A flight-test group that teaches and studies vertical take-off needs a small thrust-vectoring VTOL drone. It takes off and lands standing on its tail, steers by turning its thrust, and leans over to fly forward on wings. The group flies outdoors in dry weather, from grass or paving, with people standing a few metres away. It carries the craft to the field ready to fly and repairs it between flights.

The maker is a small model-aircraft and prototype workshop. It has machine tools, printers, sheet cutting, bending and a composites bench, and can order castings, mouldings, pressings and circuit boards from outside.

| Need | Target or limit |
|---|---|
| Volume | 3 craft a year |
| Carrying case, inside | 380 × 380 mm, 450 mm high |
| Flying mass with battery | at most 1.2 kg |
| Supply | the group's own packs: 14.8 V, 3,300 mAh, 136 × 43 × 27 mm, 310 g, XT60 plug |
| Hover | at least 3 minutes a pack, and able to climb when the low-battery alarm sounds |
| Forward flight | level, with the wings carrying the weight |
| Landing | 1 m/s; 36 N upward on each foot |
| Gust | 9 N on each wing |
| Standing | stable on a 10° slope in any direction |
| Safety | no moving blade within reach from the side; stop by radio, and by a plug pulled by hand |
| Cost | bought parts and materials under €500 a craft, without battery and transmitter |

The designer's answer:

### What the limits ask for

At 1.2 kg the craft weighs 11.8 N, and all of that must come from the thrust. Every gram shortens the hover, so I budget 860 g. The battery takes 310 g of it, which leaves room for an open frame but not for a shell.

Three loads size the structure: 36 N on each foot, 9 N on each wing, and the fan's reaction torque, which something must cancel throughout the hover.

### One fan, and how to steer it

| Choice | Alternative | Why it loses |
|---|---|---|
| 70 mm ducted fan | 250 mm open propeller | Ideal power at 11.8 N is only about 120 W, against 330 W through the fan's 31 cm² exit. But its blades are open to people at the side. |
| Four vanes in the exhaust | Fan on a gimbal | It swings about 155 g of fan and motor, and still can't cancel the fan's torque. |
| Whole wings that turn | Fixed wings with flaps | They need the same two servos, and only part of each panel steers. |
| Three legs | Four legs | On uneven grass one of four hangs free, and it adds mass. |

The fan is a bought, balanced unit. Making and balancing a rotor for 41,000 rpm would use up the cost aim at three a year. I estimate 13.2 N of thrust at 14.8 V. At 13.2 V, a common alarm setting, about 13.2 × (13.2 / 14.8)² = 10.5 N is left, hardly more than the craft weighs. The cell alarm is therefore set to 14.0 V, or 3.5 V a cell, where about 13.2 × (14.0 / 14.8)² = 11.8 N is left.

### Vanes that also hold the craft from spinning

The motor gives 2.9 mN m an ampere, so a 40 A hover makes 0.12 N m of torque. Four vanes at a mean radius of 20 mm must each push 0.12 / 4 / 0.020 = 1.5 N to cancel it. Opposite vanes turned the same way tilt the craft; all four in a pinwheel control spin.

Each vane turns 25° each way. Its hinge lies near the quarter chord, so the air load has a short lever on the servo, which is rated at 0.1 N m. The servo drives it directly from outside the jet. The inner end runs on a 2 mm pin in a hub on the tail cone. The lowest vane edge stands 26 mm above the ground.

### Wings hinged from corner to corner

The case limits the span, so the panels are short and deep: about 0.034 m² together. At a lift coefficient of 0.8 they carry 10 N at about 25 m/s.

Each panel turns about its diagonal, from the upper root corner to the outer trailing corner. Lift then acts only 17 mm from the hinge: 9 N × 17 mm = 0.153 N m, or about 0.165 N m with friction. A servo's 0.1 N m can't hold that directly. A 12 mm servo arm and a 22 mm wing arm raise it to 0.18 N m.

A 6 mm carbon tube lies along the hinge. At 9 N it bends with about 420 N mm, which is 40 MPa in a section of 10.5 mm³. A 2 mm steel rod runs through it, from a lug on the mast to the tip of a braced support, and ties that tip to the mast.

### A mast in front and the battery behind

An 8 mm square carbon mast leans back over the inlet. Being square, it sets the angle of whatever is bonded to it; a round tube would need a jig. Two plywood ribs join its top to two rings round the fan.

Keel, big fin and speed controller are all in front. The battery's middle therefore sits 24.5 mm behind the fan axis, and 2 mm left to offset the electrics on the right. Its shelf is 30 mm above the inlet. That gap round the 84 mm lip has 79 cm² of opening, before ribs and mast are taken off, against 38 cm² in the duct. A guard printed in one with the lip keeps fingers out: twelve spokes rise to a disc over the spinner and carry four rings, with slots of at most 5 mm between them. It leaves about 33 cm² open, less than the duct.

### Legs that bend before the frame does

The legs are 5 × 3 mm carbon tubes. The front one is worst: 36 N × 123 mm over 10.4 mm³ gives about 430 MPa at its socket if the fin glued to it gives no help. Pultruded carbon stands more than twice that. About its middle, the 22 mm socket takes 36 N × 130 mm, or 6 × 4,700 / (5 × 22²) = 12 MPa, which printed nylon bears. The rear fins' heels are 8 mm off the floor, so that the legs can spring.

### Making three a year

No mould pays back at this volume, and the cost aim rules out tooling.

| Pieces | Material | Process and what it asks |
|---|---|---|
| Vane carrier, vanes, mast foot, wing carrier, inlet lip with its guard, wing horns, support brackets and tips, socket holder, controller case | PA12 | Nylon powder printing; sockets get a glue gap and lead-ins |
| Rings, ribs, battery tray and shelf | 3 mm plywood | Laser-cut, painted; 3.2 mm slots, glue faces left bare |
| Wings, keel, nose strip, big fin | Rigid foam, 6 to 10 mm | Routed from both faces, covered; 2.5 mm inside corners |
| Foot fins, support webs, controller pad | Foam, 2 to 4 mm | Laser-cut |
| Mast, spars, legs, support rods, edge strips | Carbon fibre | Bought to length |
| Hinge rods; pushrods | Stainless steel 304; spring steel | Headed wire; bent wire |
| Bushes; collars | PA6; aluminium 6061-T6 | Turned |
| Controller board | FR4 | Etched and assembled |

Fan, servos, speed controller, regulator, receiver and connectors are bought.

### Power and leads

The battery feeds an 80 A speed controller through a 60 A fuse. A 6 V, 5 A regulator supplies the servos: six stalled at 0.7 A, plus the receiver, take 4.3 A. The heavy pair is tied under a tab of the battery shelf, out of the rotor's reach. The phase leads pass round the duct to a three-pole plug behind the rings. Servo leads follow the nozzle and the mast.

The battery's socket faces backward, its mouth 25 mm outside the lip, so a hand pulls the plug away from the inlet.

### Assembly and service

1. Mast, rings, ribs, lip, wing carrier and battery tray go together dry, which trues them, and are then glued. Wing supports, keel, nose strip, front leg and big fin follow.
2. On the bench the vane carrier takes the vanes with their servos, the fan and the rear legs.
3. This pod rises into the rings and is held by four screws. Unplugged, it comes out the same way.
4. Wings, electrics and battery go on last.

### Check against the brief

| Target | Verdict |
|---|---|
| Case | Met: 403 mm high, about 305 mm span (under 320 mm with the wings turned), about 325 mm front to back, in a case of 380 × 380 mm, 450 mm high |
| Mass | Met: about 980 g, or 1,030 g with leads. My own 860 g budget is missed. |
| Supply | Met: the bay takes up to 44 × 30 × 140 mm, the pack is 43 × 27 × 136 mm, and its XT60 plug fits the XT60 socket |
| Hover | To be tested: 80% of 3.3 Ah at 40 A gives 4 minutes. The higher alarm voltage and the inlet guard take some of that; 3 minutes need 2 Ah, or 61% of the pack, before the alarm sounds. |
| Climb at the alarm | To be tested: at 13.2 V, 10.5 N / 10.1 N = 1.04 would hardly climb, so the alarm is set to 14.0 V, which gives 11.8 N / 10.1 N = 1.17. The inlet guard takes part of that 1.7 N in hand, so the setting has to be proved at the finished craft's weight and with the guard on; it shortens the hover. |
| Level flight on the wings | Missed |
| Landing | To be tested: the rear heels drop about 5 of their 8 mm, and the big fin has only 3 mm under it. Without the fin's help the front leg would give about 10 mm at 36 N, so the foam strikes the ground or carries the load itself. The fin's lower edge must be raised, and its share of the load worked out, before that test. |
| Gust | To be tested: 0.18 N m against 0.165 N m is a thin margin, gone if the lift acts 2 mm farther from the hinge. That distance and the friction have to be measured before release; if they ask for more, a stronger servo must go in. |
| 10° slope | Met: the weight is 68 mm inside the nearest edge and about 220 mm up, so it tips at 17° |
| Safety | Side: missed from below, met at the inlet. The duct encloses the blades, but without a guard fingers could come over the lip through the 30 mm gap and reach them about 10 mm below its rim. The guard's slots are at most 5 mm wide, and even a small fingertip is about 8 mm thick, so it stops short of the blades. The thrust this costs has to be measured. The nozzle has no guard: a hand between the vanes can put a finger up the 20 mm gap round the tail cone, and the blades turn about 50 mm above its mouth. Before release two rings, each 1 mm thick, must be added on the cone's four struts, which leaves slots of (20 − 2) / 3 = 6 mm; their thrust loss has to be measured too. Stops: radio cut-off to be tested; the plug is provided. |
| Cost | Not costed. The bought fan, one servo type throughout and no tooling serve it, but bought parts and materials still have to be priced against the €500 before release. |

Level flight fails because the wings' lift acts 90 mm ahead of the centre of gravity. Carrying all 10.1 N would need 10.1 × 90 / 123 = 7.4 N from the vanes, and I expect them to trim only about 3 N of lift. The craft flies nose high and the fan carries the rest. The wing hinges and servos sit on the mast top to stay clear of the duct and the electrics. Before release a second, fixed pair of wings must be added low down, outside the vane servos. With its lift about 110 mm behind the centre of gravity it would carry 10.1 × 90 / (90 + 110) = 4.5 N, which takes about 0.015 m² at the same 25 m/s and lift coefficient. That only balances the lift: to steady the craft in pitch as well, the pair needs more than about 0.034 × 90 / 110 = 0.028 m². Its mounts, clear of the legs and the servo leads and inside the case, have to be worked out, and the balance has to be proved in flight. The model still lacks this second pair of wings, the big fin's raised lower edge and the rings in the nozzle.

design.py (build123d, millimetres) builds the pieces and their assembly, and ends with product, the parts list, where each made piece names the folder of its shop programs. Its other words: bodies: what moves as one, the first standing still; joins: how the copies of a body hold; joints: a tree, each at 0 in the pose drawn; loops: pins that close a linkage; cables: drawn only; order: each copy with the way it comes from, and how far; show: about six seconds of the product at work; in_place: wound, tied or threaded where it sits; yearly: how many are made in a year; spec: the ratings, loads, sizes and flows of such a product; drives: what moves each axis; balances: it walks, flies, swims or balances. Part 1 of 3:

FILE: design.py
"""A tail-sitter with one ducted fan, four exhaust vanes and two moving wings.

Z is the fan axis and X the span. The keel and the big fin point to -Y, the front."""

from functools import cache
from math import acos, atan2, cos, degrees, radians, sin, tan

from build123d import *


# Stock and fits
PLY = 3
SLOT = 3.2  # takes plywood, web board or a web rod, with glue
LEAD_IN = 0.4
GLUE_GAP = 0.2  # on the diameter of a bonded socket
PRINTED_PLAY = 0.25  # on the diameter of a printed bearing
TUBE_UNDER = 0.04  # pultruded carbon runs under its size

# The bought 70 mm fan unit: housing with two ears, motor and rotor
FAN_BORE, DUCT_WALL, DUCT_Z, THROAT_Z = 70, 1.5, 144, 187
FAN_EAR_ANGLES, FAN_EAR_R, FAN_EAR_T, FAN_EAR_Z = (0, 180), 44.5, 2, (157, 177)
EAR_SCREW_R, EAR_SCREW_Z = 41, (161, 173)
MOTOR_Z, MOTOR_D, MOTOR_L, MOTOR_BASE = 170, 28, 39, 10
MOTOR_HOLES = (19, 16)  # M3 pattern of the 28 mm motor class
SHAFT_D, SHAFT_L, SHAFT_FLAT = 4, 10, 1.5
MOTOR_BEARINGS = (-4, -34)
MOTOR_VENT_R, MOTOR_VENT_D = 10, 4.8
MOTOR_PLATE, MOTOR_TUBE_BORE, MOTOR_TUBE_Z, HUB_D = 3, 29.4, 157, 32  # below the tube, 26 mm of the bell turn in the jet
STATORS, LEAD_STATOR_ANGLE = 4, 90
MOTOR_LEAD_Z, LEAD_WAY = (167.5, 164.5, 161.5), 3.2
ADAPTER_Z, ADAPTER_D, ADAPTER_L = 171, 11, 10
ADAPTER_FLATS, ADAPTER_FLAT_L, ADAPTER_SCREW_AT = 9, 2.5, 4
STEM_D, STEM_L, STEM_UNDER = 8, 9, 0.02
ROTOR_Z, BLADES, TIP_GAP, ROTOR_RIM = 174, 6, 0.5, 3
BLADE_SECTIONS = ((13.5, 15, 50, 2.8), (24, 19, 33, 1.8), (35, 21, 24, 1.2))  # radius, chord, pitch angle, thickness
SPINNER_H, SPINNER_SEAT, WASHER_T = 13, 6.5, 0.5
BORE_R = FAN_BORE / 2
DUCT_R = BORE_R + DUCT_WALL

# Inlet, nozzle and the rings that carry them
INLET_Z, LIP_D, LIP_WALL, LIP_COLLAR = 195, 84, 1.3, 1.4
GUARD_GAP, GUARD_BAR, GUARD_RINGS, GUARD_SPOKES, GUARD_HUB_D = 5, 1, 4, 12, 18  # a fingertip stops in the gaps
EXIT_Z, EXIT_D = 124, 68
SPIGOT_PLAY = 0.5  # of the fan's ends in the lip and the vane carrier
LOWER_RING_Z, LOWER_RING_D, UPPER_RING_Z, UPPER_RING_D = 154, 90, 178, 86
FAN_SCREW_R, FAN_SCREW_ANGLES, FAN_LUG_D = 45.5, (60, 120, 240, 300), 9  # a driver passes the upper ring and the lip
FAN_SCREW_HOLE, FAN_SCREW_PILOT, FAN_BOSS, POST_T = 3, 2, 10, 6  # for 2.5 mm thread-forming screws
RING_PLAY = 1.3  # on the diameter: plywood shrinks and swells
LIP_R = DUCT_R + SPIGOT_PLAY / 2 + LIP_WALL

# 12 g micro servo: 23.7 x 11.5 body, 32 over the lugs, 15-tooth spline of 3.9
SERVO_L, SERVO_W, SERVO_NOSE = 23.7, 11.5, 5.9
SERVO_LUGS, SERVO_LUG_T, SERVO_HOLE_PITCH = 32, 1.6, 28.2
SERVO_BOTTOM, SERVO_TOP, SERVO_CAP, SERVO_TIP = -16.6, 3.7, 7.2, 10.7  # from the face of the lugs
SPLINE_D, SPLINE_TEETH = 3.9, 15
HORN_R, HORN_T, HORN_HUB_D, HORN_TIP_D = 12, 1.5, 7, 5
SERVO_MOUNT_T, SERVO_PILOT, SERVO_PLAY, LUG_SCREW_L = 5, 1.6, 0.5, 6.5
SERVO_MID = SERVO_L / 2 - SERVO_NOSE
SERVO_HOLES = (SERVO_MID - SERVO_HOLE_PITCH / 2, SERVO_MID + SERVO_HOLE_PITCH / 2)
SERVO_GROMMET = (SERVO_L - SERVO_NOSE + 0.6, -3.6, SERVO_BOTTOM + 3)
HORN_FACE = SERVO_TIP + HORN_T

# Vanes; outlines are (radius, height)
VANE_ANGLES = {"front": 270, "right": 0, "rear": 90, "left": 180}
VANE_Z, VANE_RANGE = 97, 25
VANE_OUTLINE = ((7, -5), (9, 7), (19, 20), (45, 20), (46, -36), (59, -36), (60, -15), (88, -15), (87, -50), (38, -72), (25, -52))
VANE_T, VANE_SPINE, VANE_TAPER = 1.2, 4, 24
VANE_SERVO_R = 71.4  # face of the lugs
VANE_HUB, VANE_PLAY, HORN_POCKET = 10, 0.5, 2.5
PIN_D, PIN_L, PIN_R = 2, 20, 1.5
ARM_T, ARM_HALF, FRAME_BACK = 2.4, 8, 11
NOZZLE_RIB_R, NOZZLE_RIB_T, CARRIER_FLANGE_T = 42, 2, 3.6  # two rings take the legs' moments
ARM_UNDER, BRACKET_UNDER, BRACKET_R, BRACKET_ROUND = 131, 120, (60, 88), 8
GUSSET_T, GUSSET_R = 5, 52  # the front bracket stays under the front leg
CONE_Z = (118, 126, 129.4)  # the tail cone begins behind the motor's bell
LEAD_SLOT_R, LEAD_SLOT_Z = 41.5, 139  # servo leads pass round the nozzle here

# Legs: direction, foot radius, slope, length, offset from the leg's plane
RIB_ANGLES = (45, 135)
FRONT = 270
FRONT_LEG = (FRONT, 198, 48, 206, 3)
REAR_LEGS = [(angle, 172, 51, 180, 0) for angle in RIB_ANGLES]
LEG_D, LEG_BORE, LEG_SOCKET_D, LEG_SOCKET_L = 5, 3, 9, 22
KNUCKLE, KNUCKLE_X, KNUCKLE_Z = 11, -2, 182  # the mast foot round the front leg: depth, left face and top
FIN_CLEAR = 3  # under the fins
FOOT_FIN_T, FOOT_FIN_INNER = 4, (98, 104, 112)
FOOT_FIN_HEEL = 8  # stays off a hard floor while the leg springs

# Mast and ribs
MAST_W, MAST_BORE, MAST_L, MAST_LEAN = 8, 6.5, 235, 15  # square, so that it clocks what is bonded on it
MAST_FOOT = Vector(0, -58, 166)
SLEEVE_W, FOOT_SLEEVE_L = 11.4, 35
BAND_W, BAND_Z = 12.4, (325, 347)  # the wing carrier's sleeve begins with this band
TIE_Z = (280, 234)
RIB_R, RIB_NOTCH_R, EAR_R, EAR_W = (53, 66), 57, 61, 11
RIB_Z = 149
RIB_ARM = ((66, 355), (38, 378), (18, 388), (18, 374), (21, 369), (35, 369), (53, 349))  # hollowed over the battery
TENON_R, TENON_Z = 10, (376, 384)
RING_TAB_W, RING_TAB_R = 12, 56
TAB_LIP_T, TAB_LIP_GAP = 3, GUSSET_T + 1  # the mast foot's lips under that tab

# Keel, nose strip and big fin. Like the wings and webs they are rigid foam board, covered with film after cutting
KEEL_T, KEEL_ROUND = 10, 4
KEEL_EDGE = ((106, 110), (114, 230), (48, 350))
LAP_W, LAP_Z = 12, (124, 224)  # the big fin's tongue in the keel's left face
NOSE_T, NOSE_ROUND, NOSE_EDGE = 8, 3, ((44, 350), (14, 403))
FIN_T, FIN_ROUND = 6, 2
FIN_EDGE, FIN_HEEL = ((191, FIN_CLEAR), (127, 229)), 113
INSIDE_R = 2.5  # inside corners of routed pieces

# Wings; places are (along the span, up the chord)
SIDES = {"right": 1, "left": -1}
WING_ROOT = Vector(0, -35, 322)  # where the panels' planes meet
WING_V, WING_LEAN, WING_RANGE = 22, 11, 30
WING_PLAN = ((14, -82), (152, -121), (162, -2), (24, 45))
WING_T, WING_EDGE, WING_BEVEL, WING_CORNER = 8, 1.5, 12, 16
WING_LIFT = (87, -9)
EDGE_W, EDGE_L = 2.5, 130  # the black strip on the trailing edge

# Each wing turns about the line from its upper root corner to the tip of its support; places are (along it, outward, behind it)
HINGE = Vector(WING_PLAN[1]) - Vector(WING_PLAN[3])
SPAR_D, SPAR_BORE, SPAR_SUNK = 6, 5, 2
SPAR_FROM, SPAR_L = 5, 195  # both corners are cut square at its ends
HINGE_D, HINGE_HEAD = 2, (4, 1.5)
BUSH_L, BUSH_FLANGE_D, BUSH_FLANGE_T, BUSH_UNDER = 5, 7, 1, 0.04
BUSH_BORE, BUSH_FUNNEL = 2.1, 4  # nylon swells; the funnel finds the rod inside the spar
LUG_D, LUG_L, END_PLAY, KNOB_L = 8, 5, 0.2, 12
COLLAR_D, COLLAR_L, COLLAR_BORE = 8, 4, 2.1
ROOT_LUG, TIP_LUG = SPAR_FROM - BUSH_FLANGE_T - END_PLAY, SPAR_FROM + SPAR_L + BUSH_FLANGE_T + END_PLAY  # their inner faces
HINGE_L = TIP_LUG - ROOT_LUG + 2 * LUG_L + COLLAR_L + 0.6

# Wing drive
WING_SERVO = (56, 0, 27)  # face of the lugs on the output axis
WING_ARM, SERVO_ARM = (22, 15), (HORN_R, 25)  # length, and angle behind the panel: the servo turns at least 1.8 times as far as the wing
WING_HORN_T, WING_HORN_FOOT = 2, (10, 22)
ROD_D, ROD_BEND, ROD_HOLE = 1.5, 2.3, 1.6
KEEPER_D, KEEPER_L, KEEPER_PLAY = 6, 3, 0.15
ROD_AT = WING_SERVO[0] - HORN_FACE - ROD_BEND
ROD_LEG = ROD_BEND + WING_HORN_T + KEEPER_PLAY + KEEPER_L
ROD_ENDS = [Vector(axis) + Vector(arm * cos(radians(angle)), arm * sin(radians(angle))) for axis, (arm, angle) in (((0, 0), WING_ARM), (WING_SERVO[1:], SERVO_ARM))]
ROD_L = (ROD_ENDS[1] - ROD_ENDS[0]).length
SERVO_BEAM, SERVO_BEAM_AT = (6, 7), (-13.2, -2.5)  # section and place, in the right servo's frame
SERVO_FRAME_W, BEAM_FOOT, BEAM_FOOT_L, BAR_T = 18, (10, 15), 20, 4

# Wing supports; places are (along the web, height)
WEB_ANGLE, WEB_T = -22, 3
WEB_ROOT_Z, WEB_TIP = (153, 216), (108, 198)
WEB_ROD_D, WEB_ROD_L = 3, 99
WEB_SEAT, WEB_CHANNEL, WEB_WAIST = 3, 11, 40

# Battery
BATTERY = (43, 27, 136)  # the usual 4S 3300 mAh pack; the bay takes up to 44 x 30 x 140
BATTERY_X = -2  # balances the electrics on the right, so that the weight hangs on the thrust line
TRAY_Y, TRAY_W, TRAY_H, SHELF_Z = 8, 47, 120, 225
STRAP_Z, STRAP_W, STRAP_T = (250, 336), 14, 1
TRAY_PEG_X, TRAY_PEG_Z, TRAY_PEG_D = 14, 314, 3
TONGUE_W = 22
POWER_D, LEAD_TIE_Y, LEAD_TAB_HEAD = 4, 0.5, (12, 4)  # the 12 AWG pair is tied under a tab of the shelf
ALARM, ALARM_AT = (25, 40, 11), (4, 303)  # on the pack's back, between the straps
BALANCE_PLUG, BALANCE_PITCH = (14.8, 7.5, 4.1), 2.5  # JST XH, five poles

XT60, XT60_PITCH, XT60_L = (15.6, 8.1), 7.2, 16  # Amass XT60 section
XT60_AT = Vector(-31, 61, 207)
XT60_FLANGE, XT60_SCREWS = (27, 11, 2), 21  # its panel-mount flange
HOLDER_T, HOLDER_GRIP = 6, 22

# Electrics on the keel's right side; places are (y, z)
SIDE_PLATE_X, SIDE_PLATE_T, SIDE_PLATE_Y, SIDE_PLATE_Z = 10.5, 2.2, (-97, -50), (124, 202)
ESC, ESC_AT = (46, 30, 12), (-73, 188)
REGULATOR, REGULATOR_AT = (18, 30, 8), (-67, 258)
FUSE, FUSE_AT = (16, 11, 8), (-59, 224)
BRANCH_FUSE, BRANCH_FUSE_AT = (5, 12, 5), (-93, 222)
RECEIVER, RECEIVER_AT = (13, 25, 6), (-37, 300)
AERIAL_AT = (-37, 307)
AERIAL_D, AERIAL_TAPE_W, AERIAL_TAPE_Z = 0.8, 15, (328, 342)  # on the keel's left face
MAST_PLUG, MAST_PLUG_AT, MAST_PLUG_TILT = (18, 7, 4), (-78, 201), -45
MR60, MR60_PITCH, MR60_L = (19.6, 8), 6, 13  # Amass MR60 section
MR60_R, MR60_Z = 64, 167.5  # it stands free behind the rings
TAPE_ANGLES, TAPE_T = (-38, -9), 0.3

# Flight controller
CONTROLLER_AT, PAD, PAD_T = (-70, 143), 34, 2
BOARD, BOARD_T, BOARD_CORNER = 36, 1.6, 2
BOARD_PITCH, BOARD_HOLE = 30.5, 2.2  # 30.5 mm flight-controller pattern
CASE, CASE_WALL, BOARD_Z, LID_H, LID_SEAT = 39.4, 1.4, 5.2, 4.8, 2.2
HEADER_X, HEADER_PITCH, HEADER_BASE, HEADER_PIN, HEADER_HOLE = 12.5, 2.54, 2.5, 0.64, 1  # 2.54 mm servo plugs
CHANNELS = ("front vane", "right vane", "left vane", "rear vane", "throttle", "supply", "receiver", "left wing", "right wing")
PLUG_L, PLUG_W, CONTACT, CONTACT_SEAT = 14, 7.9, 1.6, 1
LIGHT_AT = (-14.5, -5)
PORT_AT, PORT_WINDOW = (0, 14), (9, 5.6)  # JST SH, five poles

BASE = (Align.CENTER, Align.CENTER, Align.MIN)
TOP = (Align.CENTER, Align.CENTER, Align.MAX)


# Places

MAST = Pos(MAST_FOOT) * Rot(-MAST_LEAN, 0, 0)
MAST_TOP = (MAST * Pos(0, 0, MAST_L)).position
CONTROLLER = Plane.YZ.offset(SIDE_PLATE_X + PAD_T).location * Pos(*CONTROLLER_AT)
BOARD_TOP = CONTROLLER * Pos(0, 0, BOARD_Z + BOARD_T)
MOTOR_SOCKET = Rot(0, 0, LEAD_STATOR_ANGLE) * Plane((MR60_R, 0, MR60_Z), x_dir=(0, 0, 1), z_dir=(1, 0, 0)).location
BATTERY_SOCKET = Plane(XT60_AT, x_dir=(0, 0, 1), z_dir=(0, 1, 0)).location
BATTERY_AT = Vector(BATTERY_X, TRAY_Y + PLY + BATTERY[1] / 2, SHELF_Z + PLY)
ON_BATTERY = Plane((ALARM_AT[0], TRAY_Y + PLY + BATTERY[1], ALARM_AT[1]), x_dir=(-1, 0, 0), z_dir=(0, 1, 0)).location


def polar(radius, angle, z=0):
    return Vector(radius * cos(radians(angle)), radius * sin(radians(angle)), z)


def upright(angle):
    """A plane through the fan axis: X outward at that angle, Y up."""
    return Rot(0, 0, angle) * Rot(90, 0, 0)


def on_mast(z):
    """The mast's axis at that height, Z along it."""
    return MAST * Pos(0, 0, (z - MAST_FOOT.Z) / cos(radians(MAST_LEAN)))


def before_mast(z, clear):
    """(radius, height) of the point that stands clear in front of the mast's axis."""
    return (-on_mast(z).position.Y + clear / cos(radians(MAST_LEAN)), z)


def on_right(x, at):
    """On a face of the keel's right side: X rearward, Y up."""
    return Plane.YZ.offset(x).location * Pos(*at)


def leg(angle, foot, slope, length, offset):
    """A leg's lower end, Z up along it."""
    return Rot(0, 0, angle) * Pos(foot, offset, LEG_D / 2 * cos(radians(slope))) * Rot(0, slope - 90, 0)


def beside_leg(spec, radius, clear):
    """(radius, height) of a point that lies clear above a leg's axis."""
    _, foot, slope, _, _ = spec
    return (radius, LEG_D / 2 * cos(radians(slope)) + (foot - radius) * tan(radians(slope)) + clear / cos(radians(slope)))


def ear_screw_at(angle, z):
    """Under the head of a screw through one of the fan's ears."""
    return upright(angle) * Pos(EAR_SCREW_R, z, FAN_EAR_T / 2)


def socket_screws():
    """Under the heads of the battery socket's screws, in its frame."""
    return GridLocations(XT60_SCREWS, 0, 2, 1)


def vane_axis(angle):
    return Rot(0, 0, angle) * Pos(0, 0, VANE_Z)


def vane_servo(angle):
    return vane_axis(angle) * Plane((VANE_SERVO_R, 0, 0), x_dir=(0, 0, 1), z_dir=(-1, 0, 0)).location


def wing_panel(side):
    return Pos(WING_ROOT) * Rot(0, 0, side * WING_V) * Rot(90 - WING_LEAN, 0, 0)


def hinge_in_panel(side):
    """The hinge line from the upper root corner: X along it, Z out of the panel's front."""
    return Plane((side * WING_PLAN[3][0], WING_PLAN[3][1], SPAR_SUNK - (WING_T + SPAR_D) / 2), x_dir=(side * HINGE.X, HINGE.Y, 0), z_dir=(0, 0, 1)).location


def by_hinge(side, at, x_dir, z_dir):
    """A frame whose place and axes are given as (along the hinge, outward, behind it)."""
    turn = lambda along, out, behind: (along, side * out, -behind)
    return wing_panel(side) * hinge_in_panel(side) * Plane(turn(*at), x_dir=turn(*x_dir), z_dir=turn(*z_dir)).location


def on_hinge(side, along, way=1):
    """On a hinge line, Z toward the tip (or the root) and X forward."""
    return by_hinge(side, (along, 0, 0), (0, 0, -1), (way, 0, 0))


def wing_servo(side):
    return by_hinge(side, WING_SERVO, (0, *tuple(polar(1, SERVO_ARM[1]))[:2]), (-1, 0, 0))


def wing_horn(side):
    """X outward, Y backward."""
    return by_hinge(side, (ROD_AT + ROD_BEND + WING_HORN_T / 2, 0, 0), (0, 1, 0), (-side, 0, 0))


def pushrod(side):
    """A pushrod's wing end: X toward the servo, Y along its legs."""
    run = ROD_ENDS[1] - ROD_ENDS[0]
    return by_hinge(side, (ROD_AT, ROD_ENDS[0].X, ROD_ENDS[0].Y), (0, run.X, run.Y), (0, -side * run.Y, side * run.X))


def keeper(side, end):
    """On a pushrod's leg behind the wing's horn (0) or the servo's (1), X along its set screw."""
    return by_hinge(side, (ROD_AT + ROD_BEND + (WING_HORN_T, HORN_T)[end] + KEEPER_PLAY, ROD_ENDS[end].X, ROD_ENDS[end].Y), (0, 1, 0), (1, 0, 0))


def web_plane(side):
    """A wing support's plane: X outward along it, Y up."""
    root = (Rot(0, 0, RIB_ANGLES[0]) * Pos(RIB_R[1], -PLY)).position
    return Pos(side * root.X, root.Y) * upright(90 + side * (WEB_ANGLE - 90))


def web_rod(z):
    """The root end of a web rod in the web's plane, X along it."""
    return Pos(WEB_SEAT, z) * Rot(0, 0, degrees(atan2(WEB_TIP[1] - z, WEB_TIP[0] - WEB_SEAT)))


def channel(name):
    """The seat of that channel's plug on the flight controller."""
    return BOARD_TOP * Pos(HEADER_X, (CHANNELS.index(name) - (len(CHANNELS) - 1) / 2) * HEADER_PITCH, HEADER_BASE)


def point(place, *at):
    return (place * Pos(*at)).position if at else place.position


def way(place, *direction):
    return point(place, *direction) - place.position


# The knuckle round the front leg's socket, as (radius, height): the mouth's lower and upper edge, and its top on the mast's sleeve
KNUCKLE_EDGE = [*[tuple(point(upright(FRONT).inverse() * leg(*FRONT_LEG), up * KNUCKLE / 2, 0, FRONT_LEG[3] - LEG_SOCKET_L))[:2] for up in (-1, 1)], before_mast(KNUCKLE_Z, SLEEVE_W / 2)]


# Shared sketches and tools

def outline(points, origin=(0, 0)):
    """A polygon, drawn about origin."""
    with BuildSketch() as sketch:
        with BuildLine():
            Polyline(*[(x - origin[0], y - origin[1]) for x, y in points], close=True)
        make_face()
    return Sketch([face if face.normal_at().Z > 0 else -face for face in sketch.faces()])


def taper(big, small, length):
    """Two rounds, length apart along X, joined by their tangents."""
    angle = degrees(acos((big - small) / length))
    a, b = polar(big, angle), polar(small, angle) + Vector(length, 0)
    with BuildSketch() as sketch:
        with BuildLine():
            ThreePointArc(a, (-big, 0), (a.X, -a.Y))
            Line((a.X, -a.Y), (b.X, -b.Y))
            ThreePointArc((b.X, -b.Y), (length + small, 0), b)
            Line(b, a)
        make_face()
    return sketch.sketch


def turned(profile, arc=360):
    """A (radius, height) profile revolved about Z."""
    with BuildPart() as body:
        revolve(Plane.XZ * outline(profile), Axis.Z, arc)
    return body.part


def socket(d, depth, lead=LEAD_IN, through=False):
    """A hole down from z = 0 with a lead-in at its mouth, or at both."""
    far = [(d / 2, lead - depth), (d / 2 + lead, -depth)] if through else [(d / 2, -depth)]
    return turned([(0, 0), (d / 2 + lead, 0), (d / 2, -lead), *far, (0, -depth)])


def mast_sleeve(wide, length):
    """A square sleeve that stands on z = 0."""
    with BuildPart() as sleeve:
        with BuildSketch():
            RectangleRounded(wide, wide, 1.2)
        extrude(amount=length)
    return sleeve.part


def mast_socket(depth):
    """A square hole down from z = 0 with a lead-in."""
    wide = MAST_W + GLUE_GAP
    with BuildPart() as hole:
        Box(wide, wide, depth, align=TOP)
        with BuildSketch():
            Rectangle(wide + 2 * LEAD_IN, wide + 2 * LEAD_IN)
        extrude(amount=-LEAD_IN, taper=45)
    return hole.part


def corners(sketch, *points):
    return [sketch.vertices().sort_by_distance((*p, 0))[0] for p in points]


def local(point, origin):
    return (point[0] - origin[0], point[1] - origin[1])


# The fan

def fan_screws():
    return Locations(*[polar(FAN_SCREW_R, angle) for angle in FAN_SCREW_ANGLES])


def motor_vents():
    return PolarLocations(MOTOR_VENT_R, 4, start_angle=45)


def make_duct():
    """The fan unit's housing; origin on its lower edge."""
    top, face, skirt = THROAT_Z - DUCT_Z, MOTOR_Z - DUCT_Z, MOTOR_TUBE_Z - DUCT_Z
    tube, hub, pilot = MOTOR_TUBE_BORE / 2, HUB_D / 2, MOTOR_D / 2 + 0.1
    with BuildPart() as duct:
        add(turned([(BORE_R, 0), (DUCT_R - LEAD_IN, 0), (DUCT_R, LEAD_IN), (DUCT_R, top - LEAD_IN), (DUCT_R - LEAD_IN, top), (BORE_R, top)]))
        # Motor tube with its pilot and screw plate
        add(turned([(tube, skirt), (hub - 0.5, skirt), (hub, skirt + 4), (hub, face + MOTOR_PLATE), (ADAPTER_D / 2 + 0.7, face + MOTOR_PLATE), (ADAPTER_D / 2 + 0.7, face),
                    (pilot, face), (pilot, face - 8), (tube, face - 9)]))
        # Stators
        for k in range(1, STATORS):
            root = Rot(0, 0, LEAD_STATOR_ANGLE + 360 / STATORS * k) * Plane((tube + 0.3, 0, face + 1), x_dir=(0, 0, -1), z_dir=(1, 0, 0)).location
            extrude(root * taper(1.4, 0.7, face - skirt), BORE_R - tube + 0.2)
        # The fourth is a hood over the motor's leads
        hood = Plane(Rot(0, 0, LEAD_STATOR_ANGLE) * Plane.YZ.location * Pos(0, MOTOR_LEAD_Z[0] - DUCT_Z))
        leads = MOTOR_LEAD_Z[0] - MOTOR_LEAD_Z[2]
        with BuildSketch(hood.offset(tube + 0.3)):
            Circle(LEAD_WAY / 2 + 1.2)
            Rectangle(LEAD_WAY + 2.4, leads + 3, align=(Align.CENTER, Align.MAX))
        extrude(amount=BORE_R - tube + 0.2)
        for deep, reach in ((leads, DUCT_R + 1), (face, BORE_R - 1)):
            with BuildSketch(hood.offset(pilot - 1)), Locations((0, -deep / 2)):
                SlotCenterToCenter(deep, LEAD_WAY, rotation=90)
            extrude(amount=reach - pilot + 1, mode=Mode.SUBTRACT)
        with BuildSketch(Plane.XY.offset(face)):
            with Locations(*MOTOR_THREADS):
                Circle(3.2 / 2)
            with motor_vents():
                Circle(MOTOR_VENT_D / 2)  # cooling air, in line with the motor's own holes
        extrude(amount=MOTOR_PLATE, mode=Mode.SUBTRACT)
        for angle in FAN_EAR_ANGLES:
            with Locations(Rot(0, 0, angle) * Pos(BORE_R + 0.5, 0, FAN_EAR_Z[0] - DUCT_Z)):
                Box(FAN_EAR_R - BORE_R - 0.5, FAN_EAR_T, FAN_EAR_Z[1] - FAN_EAR_Z[0], align=(Align.MIN, Align.CENTER, Align.MIN))
            with Locations(*[ear_screw_at(angle, z - DUCT_Z) for z in EAR_SCREW_Z]):
                Cylinder(FAN_SCREW_HOLE / 2, FAN_EAR_T, align=TOP, mode=Mode.SUBTRACT)
    return duct.part


def make_inlet_lip():
    """Origin on the fan's top edge. Its skirt is bonded in the upper ring, and the fan slides into it from below, under its finger guard."""
    high, skirt, seat = INLET_Z - THROAT_Z, UPPER_RING_Z - THROAT_Z, LIP_R - LIP_WALL
    rim, collar = LIP_D / 2, LIP_R + LIP_COLLAR
    with BuildPart() as lip:
        with BuildSketch(Plane.XZ):
            with BuildLine():
                TangentArc((BORE_R, 0), (rim - 1.2, high), tangent=(0, 1))
                ThreePointArc((rim - 1.2, high), (rim, high - 0.6), (rim - 0.5, high - 1.6))
                TangentArc((LIP_R, 1), (rim - 0.5, high - 1.6), tangent=(0, 1))
                Polyline((LIP_R, 1), (LIP_R, skirt + PLY + 2), (collar, skirt + PLY + 1), (collar, skirt + PLY), (LIP_R, skirt + PLY), (LIP_R, skirt + 0.3), (LIP_R - 0.3, skirt),
                         (seat + LEAD_IN, skirt), (seat, skirt + LEAD_IN), (seat, 0), (BORE_R, 0))
            make_face()
        revolve(axis=Axis.Z)
        # The guard's spokes rise from the rim to a disc over the spinner, and carry its rings
        hub, over = GUARD_HUB_D / 2, SPINNER_H + 1.8
        spoke = outline([(hub - 1, over + 0.6), (rim - 2.6, high - 2.4), (rim - 1.4, high - 1.8), (rim - 1.4, high - 0.6), (hub - 1, over + 2.6)])
        for k in range(GUARD_SPOKES):
            extrude(upright(360 / GUARD_SPOKES * k) * spoke, GUARD_BAR / 2, both=True)
        with Locations((0, 0, over)):
            Cylinder(hub, 3, align=BASE)
        for k in range(GUARD_RINGS):
            inner = hub + GUARD_GAP + k * (GUARD_GAP + GUARD_BAR)
            low = over + 0.9 - 0.31 * (inner + GUARD_BAR / 2 - hub + 1)  # within the spokes' slope
            add(turned([(inner, low), (inner + GUARD_BAR, low), (inner + GUARD_BAR, low + 1.4), (inner, low + 1.4)]))
    return lip.part


def blade_section(radius, chord, pitch, thick):
    """A cambered section; the rotor turns anticlockwise seen from above."""
    camber, edge, half = 0.06 * chord, 0.45, chord / 2 - 0.45
    with BuildSketch(Plane.YZ.offset(radius)) as section:
        with BuildLine():
            ThreePointArc((half, edge), (0.1 * chord, camber + thick / 2), (-half, edge))
            ThreePointArc((-half, edge), (-half - edge, 0), (-half, -edge))
            ThreePointArc((-half, -edge), (0.1 * chord, camber - thick / 2), (half, -edge))
            ThreePointArc((half, -edge), (half + edge, 0), (half, edge))
        make_face()
    return section.sketch.rotate(Axis.X, pitch).translate((0, 0, (THROAT_Z - ROTOR_Z) / 2))


def make_rotor():
    """Origin under the hub."""
    high, seat, rim = THROAT_Z - ROTOR_Z, ADAPTER_Z + ADAPTER_L - ROTOR_Z, HUB_D / 2 - ROTOR_RIM
    boss = seat - 2
    with BuildPart() as blade:
        loft([blade_section(*row) for row in BLADE_SECTIONS])
        Cylinder(BORE_R - TIP_GAP, high, align=BASE, mode=Mode.INTERSECT)
    with BuildPart() as rotor:
        Cylinder(HUB_D / 2, high, align=BASE)
        with PolarLocations(0, BLADES):
            add(blade.part)
        Cylinder(rim, high - 2, align=BASE, mode=Mode.SUBTRACT)
        with BuildSketch(Plane.XY.offset(boss)):
            Circle(7.5)
            with PolarLocations(rim / 2 + 0.3, BLADES):
                Rectangle(rim, 2.4)
        extrude(amount=high - 2 - boss)
        # The adapter's flats drive through this pocket
        with BuildSketch(Plane.XY.offset(boss)):
            Circle(ADAPTER_D / 2 + 0.2)
            Rectangle(ADAPTER_D + 1, ADAPTER_FLATS + 0.2, mode=Mode.INTERSECT)
        extrude(amount=seat - boss, mode=Mode.SUBTRACT)
        with Locations((0, 0, high)):
            add(socket(STEM_D, high - seat, 0.3, through=True), mode=Mode.SUBTRACT)
    return rotor.part


def make_spinner():
    """Origin on the rotor's top face."""
    base, boss, well = HUB_D / 2, 5.6, 3.9
    recess = ADAPTER_Z + ADAPTER_L + STEM_L - THROAT_Z + 0.6
    with BuildPart() as spinner:
        with BuildSketch(Plane.XZ):
            with BuildLine():
                RadiusArc((base, 0), (well + 1, SPINNER_H), -16)
                Polyline((well + 1, SPINNER_H), (well, SPINNER_H), (well, SPINNER_SEAT), (1.7, SPINNER_SEAT), (1.7, recess), (STEM_D / 2, recess),
                         (STEM_D / 2, LEAD_IN), (STEM_D / 2 + LEAD_IN, 0), (boss, 0), (boss, SPINNER_H - 1.7))
                RadiusArc((boss, SPINNER_H - 1.7), (base - 1.3, 0.3), 14.7)
                Polyline((base - 1.3, 0.3), (base - 1.3, 0), (base, 0))
            make_face()
        revolve(axis=Axis.Z)
    return spinner.part


def make_shaft_adapter():
    """Origin on the motor end. It seats on the end of the shaft, which sets the rotor's height."""
    body, stem, top, bore = ADAPTER_D / 2, (STEM_D - STEM_UNDER) / 2, ADAPTER_L + STEM_L, SHAFT_D / 2
    seat = MOTOR_Z + SHAFT_L - ADAPTER_Z
    with BuildPart() as adapter:
        add(turned([(bore + 0.3, 0), (body - 0.3, 0), (body, 0.3), (body, ADAPTER_L), (stem, ADAPTER_L), (stem, top - LEAD_IN), (stem - LEAD_IN, top), (1.5, top),
                    (1.5, seat), (bore, seat), (bore, 0.3)]))
        with Locations((0, 0, ADAPTER_L)), GridLocations(0, ADAPTER_FLATS + 2, 1, 2):
            Box(ADAPTER_D, 2, ADAPTER_FLAT_L, align=TOP, mode=Mode.SUBTRACT)
        with Locations((0, 0, ADAPTER_SCREW_AT)):
            Cylinder(3 / 2, ADAPTER_D + 1, rotation=(0, 90, 0), mode=Mode.SUBTRACT)  # two M3 set screws
    return adapter.part


# The frame

def ears(angles):
    """Forked ears that lap the ribs' notches."""
    with BuildSketch() as sketch:
        for angle in angles:
            with Locations(Rot(0, 0, angle) * Pos((EAR_R + DUCT_R + 2) / 2, 0)):
                RectangleRounded(EAR_R - DUCT_R - 2, EAR_W, 1)
    return sketch.sketch


def ear_slots(angles):
    slot = outline([(RIB_NOTCH_R, -SLOT / 2), (EAR_R - 0.6, -SLOT / 2), (EAR_R + 1, -SLOT / 2 - 1.6), (EAR_R + 1, SLOT / 2 + 1.6), (EAR_R - 0.6, SLOT / 2), (RIB_NOTCH_R, SLOT / 2)])
    return [Rot(0, 0, angle) * slot for angle in angles]


def fan_ears():
    """The middle of each of the fan's ears with its post and screw heads, X outward."""
    return Locations(*[Rot(0, 0, angle) * Pos(0, POST_T / 3) for angle in FAN_EAR_ANGLES])


def make_lower_ring():
    """The fan rises through it with its ears and leads, and the vane carrier is screwed under it."""
    notch = FAN_EAR_T + POST_T + 4
    with BuildPart() as ring:
        with BuildSketch():
            Circle(LOWER_RING_D / 2)
            add(ears(RIB_ANGLES))
            with Locations((0, -RING_TAB_R + 8)):
                RectangleRounded(RING_TAB_W, 16, 1)
            with fan_screws():
                Circle(FAN_LUG_D / 2)
                Circle(FAN_SCREW_HOLE / 2, mode=Mode.SUBTRACT)
            with fan_ears():
                RectangleRounded(FAN_EAR_R + 6.5, notch + 12, 5, align=(Align.MIN, Align.CENTER))
                RectangleRounded(FAN_EAR_R + 0.8, notch, 1, align=(Align.MIN, Align.CENTER), mode=Mode.SUBTRACT)
            Circle(DUCT_R + RING_PLAY / 2, mode=Mode.SUBTRACT)
            add(ear_slots(RIB_ANGLES), mode=Mode.SUBTRACT)
            with Locations(Rot(0, 0, LEAD_STATOR_ANGLE)):
                Rectangle(LOWER_RING_D, LEAD_WAY + 2, align=(Align.MIN, Align.CENTER), mode=Mode.SUBTRACT)
        extrude(amount=PLY)
    return ring.part


def make_upper_ring():
    with BuildPart() as ring:
        with BuildSketch():
            Circle(UPPER_RING_D / 2)
            add(ears(RIB_ANGLES))
            Circle(LIP_R + GLUE_GAP, mode=Mode.SUBTRACT)
            add(ear_slots(RIB_ANGLES), mode=Mode.SUBTRACT)
        extrude(amount=PLY)
    return ring.part


RIB_ORIGIN = (RIB_R[0], RIB_Z)


def make_rear_rib():
    """A post beside the duct and an arm to the mast's top; X outward, Y up."""
    shoulder, (low, high) = RIB_ARM[2][0], TENON_Z
    edge = [RIB_ORIGIN, (RIB_R[1], RIB_Z), *RIB_ARM[:3], (shoulder, high), (TENON_R + 0.6, high), (TENON_R, high - 0.6), (TENON_R, low + 0.6), (TENON_R + 0.6, low), (shoulder, low), *RIB_ARM[3:]]
    with BuildPart() as rib:
        with BuildSketch() as sketch:
            add(outline(edge, RIB_ORIGIN))
            fillet(corners(sketch, local(RIB_ARM[0], RIB_ORIGIN), local(RIB_ARM[6], RIB_ORIGIN)), 10)
            fillet(corners(sketch, local(RIB_ARM[5], RIB_ORIGIN)), 2)
            with Locations(*[(0, z + PLY / 2 - RIB_Z) for z in (LOWER_RING_Z, UPPER_RING_Z, SHELF_Z)]):
                Rectangle(2 * (RIB_NOTCH_R - RIB_R[0]), SLOT, mode=Mode.SUBTRACT)
        extrude(amount=PLY / 2, both=True)
    return rib.part


def make_mast_foot():
    """Origin on the mast's lower end. It is slotted and glued on both rings, leads the front leg into the mast and carries the electrics' side plate."""
    here = Pos(-MAST_FOOT)
    (front, rear), (low, high) = SIDE_PLATE_Y, SIDE_PLATE_Z
    inner, clamp = SIDE_PLATE_X - SIDE_PLATE_T, LIP_R + LIP_COLLAR + 0.3
    with BuildPart() as foot:
        with Locations(here * MAST * Pos(0, 0, -3)):
            add(mast_sleeve(SLEEVE_W, FOOT_SLEEVE_L + 3))
        with Locations(here * Pos(0, -55.5, LOWER_RING_Z + 0.2)):
            Box(2 * inner, 19, 9.5, align=BASE)
            # A landing pulls the ring's tab down on two lips; the vane carrier's front bracket rises between them
            with GridLocations(inner + TAB_LIP_GAP / 2, 0, 2, 1):
                Box(inner - TAB_LIP_GAP / 2, 19, TAB_LIP_T + SLOT - PLY + 0.2, align=TOP)
        with Locations(here * Pos(0, -clamp - 6, UPPER_RING_Z + PLY / 2)):
            Box(RING_TAB_W + 2, 12, PLY + 4.6)
        extrude(here * Plane.YZ.location * outline([(-46, 160), (-46, UPPER_RING_Z), (-52, UPPER_RING_Z), (-56, 160)]), ARM_T / 2, both=True)
        heel = beside_leg(FRONT_LEG, GUSSET_R + 1.5, -KNUCKLE / 2)
        with BuildSketch(Plane(here * upright(FRONT)).offset(-KNUCKLE_X)):
            add(outline([*KNUCKLE_EDGE, before_mast(KNUCKLE_Z, 0), (heel[0], MAST_FOOT.Z), heel]))
        extrude(amount=KNUCKLE_X - inner)
        with BuildSketch(Plane(here * on_right(inner, ((front + rear) / 2, (low + high) / 2)))):
            RectangleRounded(rear - front, high - low, 3)
            with Locations(local(ESC_AT, ((front + rear) / 2, (low + high) / 2))):
                RectangleRounded(20, 16, 6, mode=Mode.SUBTRACT)
        extrude(amount=SIDE_PLATE_T)
        # Ribs that stand the plate off the keel
        for z in (LOWER_RING_Z + 8, high - 6):
            with Locations(here * Pos((KEEL_T / 2 + inner) / 2, (front + rear) / 2 + 1, z)):
                Box(inner - KEEL_T / 2, rear - front - 2, 2.4)
        with Locations(here * Pos((KEEL_T / 2 + inner) / 2, front + 3.5, (low + high) / 2)):
            Box(inner - KEEL_T / 2, 3, high - low - 4)
        with Locations(here * MAST * Pos(0, 0, FOOT_SLEEVE_L)):
            add(mast_socket(FOOT_SLEEVE_L), mode=Mode.SUBTRACT)
        with Locations(here * leg(*FRONT_LEG) * Pos(0, 0, FRONT_LEG[3] - LEG_SOCKET_L) * Rot(180, 0, 0)):
            add(socket(LEG_D + GLUE_GAP, LEG_SOCKET_L), mode=Mode.SUBTRACT)
        mouth = Plane(here * Pos(0, -RING_TAB_R + 10, LOWER_RING_Z + PLY - SLOT / 2) * Plane.XZ.location)
        with Locations(mouth):
            Box(RING_TAB_W + 0.3, SLOT, 20, mode=Mode.SUBTRACT)
        with BuildSketch(mouth):
            Rectangle(RING_TAB_W + 0.3 + 2 * LEAD_IN, SLOT + 2 * LEAD_IN)
        extrude(amount=LEAD_IN, taper=45, mode=Mode.SUBTRACT)
        with Locations(here * Pos(0, 0, UPPER_RING_Z + PLY / 2)):
            Cylinder(UPPER_RING_D / 2 + 0.1, SLOT, mode=Mode.SUBTRACT)
    return foot.part


def make_battery_tray():
    """Origin on the shelf; X across, Y up. Its tongue stands in the shelf."""
    seat = SHELF_Z + PLY
    with BuildPart() as tray:
        with BuildSketch():
            with Locations((BATTERY_X, 0)):
                RectangleRounded(TRAY_W, TRAY_H, 2, align=(Align.CENTER, Align.MIN))
                Rectangle(TONGUE_W, PLY, align=(Align.CENTER, Align.MAX))
            with Locations(*[(BATTERY_X, z - seat) for z in STRAP_Z]), GridLocations(TRAY_W, 0, 2, 1):
                Rectangle(TRAY_W - BATTERY[0], STRAP_W + 0.6, mode=Mode.SUBTRACT)
            with Locations((0, TRAY_PEG_Z - seat)), GridLocations(2 * TRAY_PEG_X, 0, 2, 1):
                Circle(TRAY_PEG_D / 2 + 0.1, mode=Mode.SUBTRACT)
            with Locations((BATTERY_X, TRAY_PEG_Z - seat - 10)):
                RectangleRounded(28, 62, 6, align=(Align.CENTER, Align.MAX), mode=Mode.SUBTRACT)
        extrude(amount=PLY)
    return tray.part


def make_battery_shelf():
    """Origin on the fan axis. It spans the ribs; the battery's balance leads drop through its open back."""
    front, back = TRAY_Y - 5, TRAY_Y + PLY + BATTERY[1]
    tip = [point(Rot(0, 0, RIB_ANGLES[0]), EAR_R, w) for w in (-EAR_W / 2, EAR_W / 2)]
    half = [(TRAY_W / 2, front), (tip[0].X - 8, tip[0].Y - 8), (tip[0].X, tip[0].Y), (tip[1].X, tip[1].Y), (tip[1].X - tip[1].Y + back, back)]
    with BuildPart() as shelf:
        with BuildSketch() as sketch:
            add(outline(half + [(-x, y) for x, y in reversed(half)]))
            fillet(corners(sketch, half[0], (-half[0][0], front)), 4)
            with Locations((0, LEAD_TIE_Y)):  # the tab's head keeps the power leads' tie on its neck
                Rectangle(2 * POWER_D, 2 * (front - LEAD_TIE_Y))
                with Locations((0, LEAD_TIE_Y - front)):
                    RectangleRounded(*LEAD_TAB_HEAD, 1, align=(Align.CENTER, Align.MAX))
            with Locations((BATTERY_X, back)):
                RectangleRounded(BATTERY[0] - 10, 30, 4, mode=Mode.SUBTRACT)
            with Locations((0, back)):  # a driver's way to the rear fan screws
                RectangleRounded(FAN_SCREW_R + 7, 12, 3, mode=Mode.SUBTRACT)
            add(ear_slots(RIB_ANGLES), mode=Mode.SUBTRACT)
            with Locations((BATTERY_X, TRAY_Y + PLY / 2)):
                Rectangle(TONGUE_W + 0.4, SLOT, mode=Mode.SUBTRACT)
        extrude(amount=PLY)
    return shelf.part


def make_socket_holder():
    """Origin at the battery socket's mouth. A frame for the socket's flange, and a channel that hooks round the left rib's inner edge."""
    here, rib = Pos(-XT60_AT), Rot(0, 0, RIB_ANGLES[1])
    face, cheek, left = XT60_AT.Y - XT60_FLANGE[2], SLOT / 2 + 2, XT60_AT.X - XT60[1] / 2 - 0.2
    on_rib = lambda radius, beside: tuple(point(rib, radius, beside))[:2]
    with BuildPart() as holder:
        with BuildSketch(Plane(here * Pos(0, 0, XT60_AT.Z))):
            add(outline([on_rib(RIB_R[0] - 2, cheek), on_rib(EAR_R, cheek), on_rib(EAR_R, -cheek), (left - 3, face), (left, face), (left, face - HOLDER_T - 6), on_rib(RIB_R[0] - 2, -cheek)]))
            with Locations(rib * Pos(RIB_R[0], 0)):
                Rectangle(EAR_R, SLOT, align=(Align.MIN, Align.CENTER), mode=Mode.SUBTRACT)
        extrude(amount=HOLDER_GRIP / 2, both=True)
        flange = Plane(here * BATTERY_SOCKET).offset(-XT60_FLANGE[2])
        with BuildSketch(flange):
            RectangleRounded(XT60_FLANGE[0], XT60_FLANGE[1] + 1, 3)
            Rectangle(XT60[0] + 0.4, XT60[1] + 0.4, mode=Mode.SUBTRACT)
        extrude(amount=-HOLDER_T)
        with Locations(flange), socket_screws():
            add(socket(SERVO_PILOT, HOLDER_T, 0.2), mode=Mode.SUBTRACT)
    return holder.part


# Keel, fins and wing supports

def round_leading_edge(part, a, b, radius):
    """Rounds both faces' edges along the line from a to b."""
    line = Edge.make_line((*a, 0), (*b, 0))
    fillet([e for e in part.edges() if abs((e @ 0).Z - (e @ 1).Z) < 1e-6 and line.distance_to(Vector((e @ 0.5).X, (e @ 0.5).Y)) < 0.01], radius)


def on_joint(z, ahead):
    """(radius, height) of a point ahead of the joint between keel and big fin."""
    (foot, low), (head, high) = KEEL_EDGE[:2]
    return (foot + (head - foot) * (z - low) / (high - low) + ahead, z)


def lap_plan(origin):
    """The tongue by which the big fin laps the keel, with its root in the fin; X forward, Y up."""
    (low, high), root = LAP_Z, 2 * INSIDE_R
    tongue = [on_joint(high, 0), on_joint(high, -LAP_W), on_joint(low, -LAP_W), on_joint(low, 0)]
    with BuildSketch() as plan:
        add(outline([on_joint(high + root, root), on_joint(high + root, 0), *tongue, on_joint(low - root, 0), on_joint(low - root, root)], origin))
        fillet(corners(plan, *[local(p, origin) for p in tongue]), INSIDE_R)
    return plan.sketch


def keel_plan():
    """X forward, Y up, origin at the lower front corner."""
    tube, sleeve, band = MAST_W / 2, SLEEVE_W / 2, BAND_W / 2
    steps = [before_mast(BAND_Z[0] - 1, band), before_mast(205, sleeve)]
    edge = [*KEEL_EDGE, before_mast(KEEL_EDGE[2][1], band), steps[0], before_mast(BAND_Z[0] - 5, tube), before_mast(209, tube), steps[1], *KNUCKLE_EDGE[:0:-1]]
    origin = KEEL_EDGE[0]
    with BuildSketch() as plan:
        add(outline(edge, origin))
        fillet(corners(plan, *[local(p, origin) for p in steps]), INSIDE_R)
        with Locations(*[local(before_mast(z + 1, tube), origin) for z in TIE_Z], local((-AERIAL_AT[0], AERIAL_AT[1]), origin)):
            Circle(INSIDE_R, mode=Mode.SUBTRACT)
    return plan.sketch


def make_keel():
    with BuildPart() as keel:
        extrude(keel_plan(), KEEL_T / 2, both=True)
        round_leading_edge(keel.part, local(KEEL_EDGE[1], KEEL_EDGE[0]), local(KEEL_EDGE[2], KEEL_EDGE[0]), KEEL_ROUND)
        extrude(lap_plan(KEEL_EDGE[0]), KEEL_T / 2, mode=Mode.SUBTRACT)
    return keel.part


def nose_plan():
    """X forward, Y up, origin at the lower front corner."""
    return outline([*NOSE_EDGE, *[before_mast(z, SLEEVE_W / 2) for _, z in NOSE_EDGE[::-1]]], NOSE_EDGE[0])


def make_nose_strip():
    with BuildPart() as nose:
        extrude(nose_plan(), NOSE_T / 2, both=True)
        round_leading_edge(nose.part, (0, 0), local(NOSE_EDGE[1], NOSE_EDGE[0]), NOSE_ROUND)
    return nose.part


FIN_ORIGIN = (FIN_HEEL, FIN_CLEAR)


def fin_plan():
    """X forward, Y up, origin at the heel; without the tongue."""
    return outline([FIN_ORIGIN, *FIN_EDGE, KEEL_EDGE[1], KEEL_EDGE[0]], FIN_ORIGIN)


def make_big_fin():
    """The front leg is half sunk in its right face, and a tongue of half its thickness laps the keel."""
    groove = Pos(-FIN_ORIGIN[0], -FIN_ORIGIN[1]) * upright(FRONT).inverse() * leg(*FRONT_LEG)
    with BuildPart() as fin:
        extrude(fin_plan(), FIN_T / 2, both=True)
        round_leading_edge(fin.part, *[local(p, FIN_ORIGIN) for p in FIN_EDGE], FIN_ROUND)
        extrude(lap_plan(FIN_ORIGIN), FIN_T / 2)
        with Locations(groove):
            Cylinder(LEG_D / 2, FRONT_LEG[3], rotation=(0, 0, 90), align=BASE, mode=Mode.SUBTRACT)
    return fin.part


FOOT_FIN_ORIGIN = (FOOT_FIN_INNER[2], FOOT_FIN_HEEL)


def make_foot_fin():
    """The triangle under a rear leg, held by a fillet of glue on each side; X outward, Y up."""
    spec, under = REAR_LEGS[0], TUBE_UNDER / 2 - LEG_D / 2
    toe = spec[1] - 6
    edge = [FOOT_FIN_ORIGIN, (toe, FIN_CLEAR), beside_leg(spec, toe, under), beside_leg(spec, FOOT_FIN_INNER[0], under), (FOOT_FIN_INNER[1], 18)]
    with BuildPart() as fin:
        extrude(outline(edge, FOOT_FIN_ORIGIN), FOOT_FIN_T / 2, both=True)
    return fin.part


WEB_ORIGIN = (WEB_SEAT, WEB_ROOT_Z[0])
KNOB = (web_plane(1) * Pos(*WEB_TIP)).inverse() * on_hinge(1, TIP_LUG, -1)  # the right web tip's face toward the wing, in its own frame


def make_web():
    """The black triangle between a support's two rods; X outward, Y up."""
    lower, upper = [web_rod(z) * Pos(0, up * WEB_ROD_D / 2) for z, up in zip(WEB_ROOT_Z, (1, -1))]
    at = lambda rod, x: (x, rod.position.Y + (x - rod.position.X) * tan(radians(rod.orientation.Z)))
    end = WEB_TIP[0] - 13
    with BuildPart() as web:
        extrude(outline([at(lower, WEB_SEAT - 0.7), at(lower, end), at(upper, end), at(upper, WEB_SEAT - 0.7)], WEB_ORIGIN), WEB_T / 2, both=True)
    return web.part


@cache
def make_right_web_tip():
    """The knob that gathers a support's rods and holds the wing's hinge rod; origin where the rods' axes meet."""
    def wedge(grow, depth):
        rods = [Pos(-WEB_TIP[0], -WEB_TIP[1]) * web_rod(z) * Pos(0, up * grow) for z, up in zip(WEB_ROOT_Z, (-1, 1))]
        at = lambda rod, x: (x, rod.position.Y + (x - rod.position.X) * tan(radians(rod.orientation.Z)))
        return outline([at(rods[0], -20), at(rods[0], depth), at(rods[1], depth), at(rods[1], -20)])
    with BuildPart() as tip:
        with BuildSketch():
            add(wedge(WEB_ROD_D / 2 + 1.3, -3))
            add(outline([(-18, 2), *[tuple(point(KNOB, 0, 0, -deep))[:2] for deep in (KNOB_L - 3, 2)]]))  # a gusset up the knob's side
        extrude(amount=SLOT / 2 + 1.2, both=True)
        with Locations(KNOB):
            add(turned([(0, 0), (LUG_D / 2, 0), (LUG_D / 2, 1 - KNOB_L), (LUG_D / 2 - 1, -KNOB_L), (0, -KNOB_L)]))
            add(socket(HINGE_D + PRINTED_PLAY, KNOB_L, 0.3), mode=Mode.SUBTRACT)
        with Locations(KNOB * Pos(0, 0, -KNOB_L) * Rot(180, 0, 0)):
            add(socket(HINGE_HEAD[0] + 0.4, KNOB_L - LUG_L, 0.2), mode=Mode.SUBTRACT)
        extrude(wedge(WEB_ROD_D / 2 + 0.1, -7), SLOT / 2, both=True, mode=Mode.SUBTRACT)
    return tip.part


def make_left_web_tip():
    with BuildPart() as tip:
        add(mirror(make_right_web_tip(), Plane.XY, mode=Mode.PRIVATE))
    return tip.part


def make_web_bracket():
    """One channel grips the rib's outer edge and the other the web; turned over, it fits the left side."""
    toward_web = Pos(0, -PLY) * Rot(0, 0, WEB_ANGLE - RIB_ANGLES[0])
    grip, wide = RIB_R[1] - EAR_R - 0.5, SLOT + 3.6
    with BuildPart() as bracket:
        with BuildSketch():
            with Locations((1 - grip / 2, 0)):
                RectangleRounded(grip + 2, wide, 0.6)
            with Locations(toward_web * Pos((WEB_SEAT + WEB_CHANNEL) / 2 - 0.5, 0)):
                RectangleRounded(WEB_SEAT + WEB_CHANNEL + 1, wide, 0.6)
            with Locations((-grip, 0)):
                Rectangle(2 * grip, SLOT, mode=Mode.SUBTRACT)
            with Locations(toward_web * Pos(WEB_SEAT - 0.7 + WEB_CHANNEL, 0)):
                Rectangle(2 * WEB_CHANNEL, SLOT, mode=Mode.SUBTRACT)
        extrude(amount=(WEB_ROOT_Z[1] - WEB_ROOT_Z[0] + WEB_ROD_D) / 2, both=True)
        # The web's channel is deep only at the rods
        with BuildSketch(Plane(toward_web * Rot(90, 0, 0))), Locations((WEB_SEAT + 2, 0)):
            RectangleRounded(2 * WEB_CHANNEL, WEB_WAIST, 5, align=(Align.MIN, Align.CENTER))
        extrude(amount=wide, both=True, mode=Mode.SUBTRACT)
    return bracket.part


# The vanes

NOZZLE_OUTSIDE = ((EXIT_D / 2 + 1.3, EXIT_Z), (DUCT_R + 1.8, DUCT_Z - 1))


def servo_seat(open_by=0):
    """The window for a servo's case, which may be open to one side, and the pilot holes of its lug screws, in the servo's frame."""
    with BuildPart() as seat:
        with Locations((SERVO_MID, -open_by / 2)):
            Box(SERVO_L + SERVO_PLAY, SERVO_W + SERVO_PLAY + open_by, SERVO_MOUNT_T, align=BASE)
        with Locations(*[Pos(x, 0) * Rot(180, 0, 0) for x in SERVO_HOLES]):
            add(socket(SERVO_PILOT, SERVO_MOUNT_T, 0.2))
    return seat.part

def servo_bracket(front):
    """One arm of the vane carrier, along X, with its servo's frame."""
    bore, seat, top, (inner, outer) = DUCT_R + SPIGOT_PLAY / 2, DUCT_Z - 0.2, LOWER_RING_Z, BRACKET_R
    mount, root = (VANE_SERVO_R - SERVO_MOUNT_T, VANE_SERVO_R), BORE_R + 0.6
    edge = [(mount[1], ARM_UNDER), (mount[1], ARM_UNDER + 1.4), (GUSSET_R, top)] if front else [(inner, ARM_UNDER), (inner, BRACKET_UNDER), (outer, BRACKET_UNDER), (outer, top)]
    with BuildPart() as arm:
        with BuildSketch(Plane.XZ) as side:
            add(outline([(root, ARM_UNDER), *edge, (bore + 0.7, top), (bore + 0.7, seat - 1), (root, seat - 1)]))
            if not front:
                fillet(corners(side, (outer, top)), BRACKET_ROUND)
                fillet(corners(side, (outer, BRACKET_UNDER), (inner, BRACKET_UNDER)), 2)
            with Locations((LEAD_SLOT_R, LEAD_SLOT_Z)):
                RectangleRounded(5, 10, 1.5, mode=Mode.SUBTRACT)
        extrude(amount=(GUSSET_T if front else ARM_T) / 2, both=True)
        # Flanges take the vane's side force
        extrude(Pos(0, 0, ARM_UNDER) * outline([(root, -5), (mount[1], -ARM_HALF), (mount[1], ARM_HALF), (root, 5)]), 1.4)
        if not front:
            extrude(Pos(0, 0, top) * outline([(LOWER_RING_D / 2 - 3, -6), (mount[1], -ARM_T / 2), (mount[1], ARM_T / 2), (LOWER_RING_D / 2 - 3, 6)]), -1.4)
        # The servo's frame is open to one side: backed off its spline, the servo slides out
        low, high = VANE_Z + SERVO_HOLES[0] - 3, VANE_Z + SERVO_HOLES[1] + 2
        with BuildSketch(Plane.YZ.offset(mount[0])) as frame:
            add(outline([(-ARM_HALF, low), (FRAME_BACK, low), (FRAME_BACK, high), (ARM_HALF, high + 3), (ARM_HALF, ARM_UNDER), (-ARM_HALF, ARM_UNDER)]))
            chamfer(frame.vertices().group_by(Axis.Y)[0], 4)
        extrude(amount=SERVO_MOUNT_T)
        with Locations(vane_servo(0)):
            add(servo_seat(ARM_HALF), mode=Mode.SUBTRACT)
    return arm.part


def make_vane_carrier():
    """Origin under the lower ring: nozzle, two posts for the fan's ears, tail cone with hub, four servo brackets and the rear legs' sockets."""
    top, seat = LOWER_RING_Z, DUCT_Z - 0.2
    here, bore, flange = Pos(0, 0, -top), DUCT_R + SPIGOT_PLAY / 2, LOWER_RING_D / 2
    root, under, rib = BORE_R + 0.6, top - CARRIER_FLANGE_T, ARM_UNDER - 1
    with BuildPart() as carrier:
        with Locations(here):
            add(turned([(EXIT_D / 2, EXIT_Z), *NOZZLE_OUTSIDE, (NOZZLE_OUTSIDE[1][0], under), (flange, under), (flange, top),
                        (bore + LEAD_IN, top), (bore, top - LEAD_IN), (bore, seat), (BORE_R, seat)]))
            add(turned([(root, rib), (NOZZLE_RIB_R, rib), (NOZZLE_RIB_R, rib + NOZZLE_RIB_T), (root, rib + NOZZLE_RIB_T)]))
        for angle in VANE_ANGLES.values():
            with Locations(here * Rot(0, 0, angle)):
                add(servo_bracket(angle == FRONT))
        # Each of the fan's ears stands on a post's step and is screwed to its side
        for angle in FAN_EAR_ANGLES:
            ear, (low, high) = FAN_EAR_T / 2, FAN_EAR_Z
            with BuildSketch(Plane(here * Rot(0, 0, angle) * Plane.YZ.offset(FAN_EAR_R).location)):
                add(outline([(-ear, top), (ear + POST_T, top), (ear + POST_T, high - 1), (ear + POST_T - 1, high), (ear + LEAD_IN, high), (ear, high - LEAD_IN), (ear, low), (-ear, low)]))
            extrude(amount=bore + LEAD_IN - FAN_EAR_R)
            with Locations(*[here * ear_screw_at(angle, z) * Pos(0, 0, -FAN_EAR_T) for z in EAR_SCREW_Z]):
                add(socket(FAN_SCREW_PILOT, POST_T, 0.3), mode=Mode.SUBTRACT)
        # Tail cone on four struts in line with the vanes, open at both ends for the motor's cooling air, and the hub on its cross
        (tip, knee, mouth), wide = CONE_Z, MOTOR_D / 2
        for angle in VANE_ANGLES.values():
            strut = Rot(0, 0, angle) * Plane((wide - 3, 0, mouth - 1.2), x_dir=(0, 0, -1), z_dir=(1, 0, 0)).location
            extrude(here * strut * taper(1, 0.6, 6), EXIT_D / 2 + 0.7 - wide + 3)
        with Locations(here):
            add(turned([(8.8, tip), (10.2, tip), (wide, knee), (wide, mouth), (wide - 1.3, mouth), (wide - 1.3, knee)]))
        for angle in (0, 90):
            half = [(3, VANE_Z + 12), (9.4, tip), (wide - 1, knee + 1)]
            extrude(here * upright(angle) * outline(half + [(-r, z) for r, z in reversed(half)]), 0.7, both=True)
        with Locations(here * Pos(0, 0, VANE_Z)):
            add(turned([(0, -7), (2, -6.5), (4.2, -3), (4.2, 5), (3.2, 14), (1.6, 22), (0, 22)]))
            for angle in (0, 90):
                Cylinder(2.6, VANE_HUB, rotation=(90, angle, 0))
        with Locations(*[here * vane_axis(angle) * Plane.YZ.offset(VANE_HUB / 2).location for angle in (0, 90)]):
            add(socket(PIN_D + PRINTED_PLAY, VANE_HUB, 0.3, through=True), mode=Mode.SUBTRACT)
        # The rear legs' sockets hang on plates of their own
        for spec in REAR_LEGS:
            along = lambda length, up: tuple(point(upright(spec[0]).inverse() * leg(*spec), up * (LEG_SOCKET_D / 2 - 0.8), 0, length))[:2]
            mouth = spec[3] - LEG_SOCKET_L + 0.5
            with BuildSketch(Plane(here * upright(spec[0]))):
                add(outline([(root, rib), along(mouth, -1), along(mouth, 1), (RIB_R[0] + 8, RIB_Z - 3), (RIB_R[0] - 1, RIB_Z - 0.5), (flange + 1, top), (bore + 0.7, top), (bore + 0.7, seat - 1), (root, seat - 1)]))
                with Locations((LEAD_SLOT_R, LEAD_SLOT_Z)):
                    RectangleRounded(5, 10, 1.5, mode=Mode.SUBTRACT)
            extrude(amount=2, both=True)
            with Locations(here * leg(*spec) * Pos(0, 0, spec[3] - LEG_SOCKET_L) * Rot(180, 0, 0)):
                Cylinder(LEG_SOCKET_D / 2, LEG_SOCKET_L + 2, align=TOP)
                add(socket(LEG_D + GLUE_GAP, LEG_SOCKET_L), mode=Mode.SUBTRACT)
        with fan_screws():
            Cylinder(FAN_LUG_D / 2, CARRIER_FLANGE_T, align=TOP)
            Cylinder(3.2, FAN_BOSS, align=TOP)
            add(socket(FAN_SCREW_PILOT, FAN_BOSS, 0.3), mode=Mode.SUBTRACT)
    return carrier.part
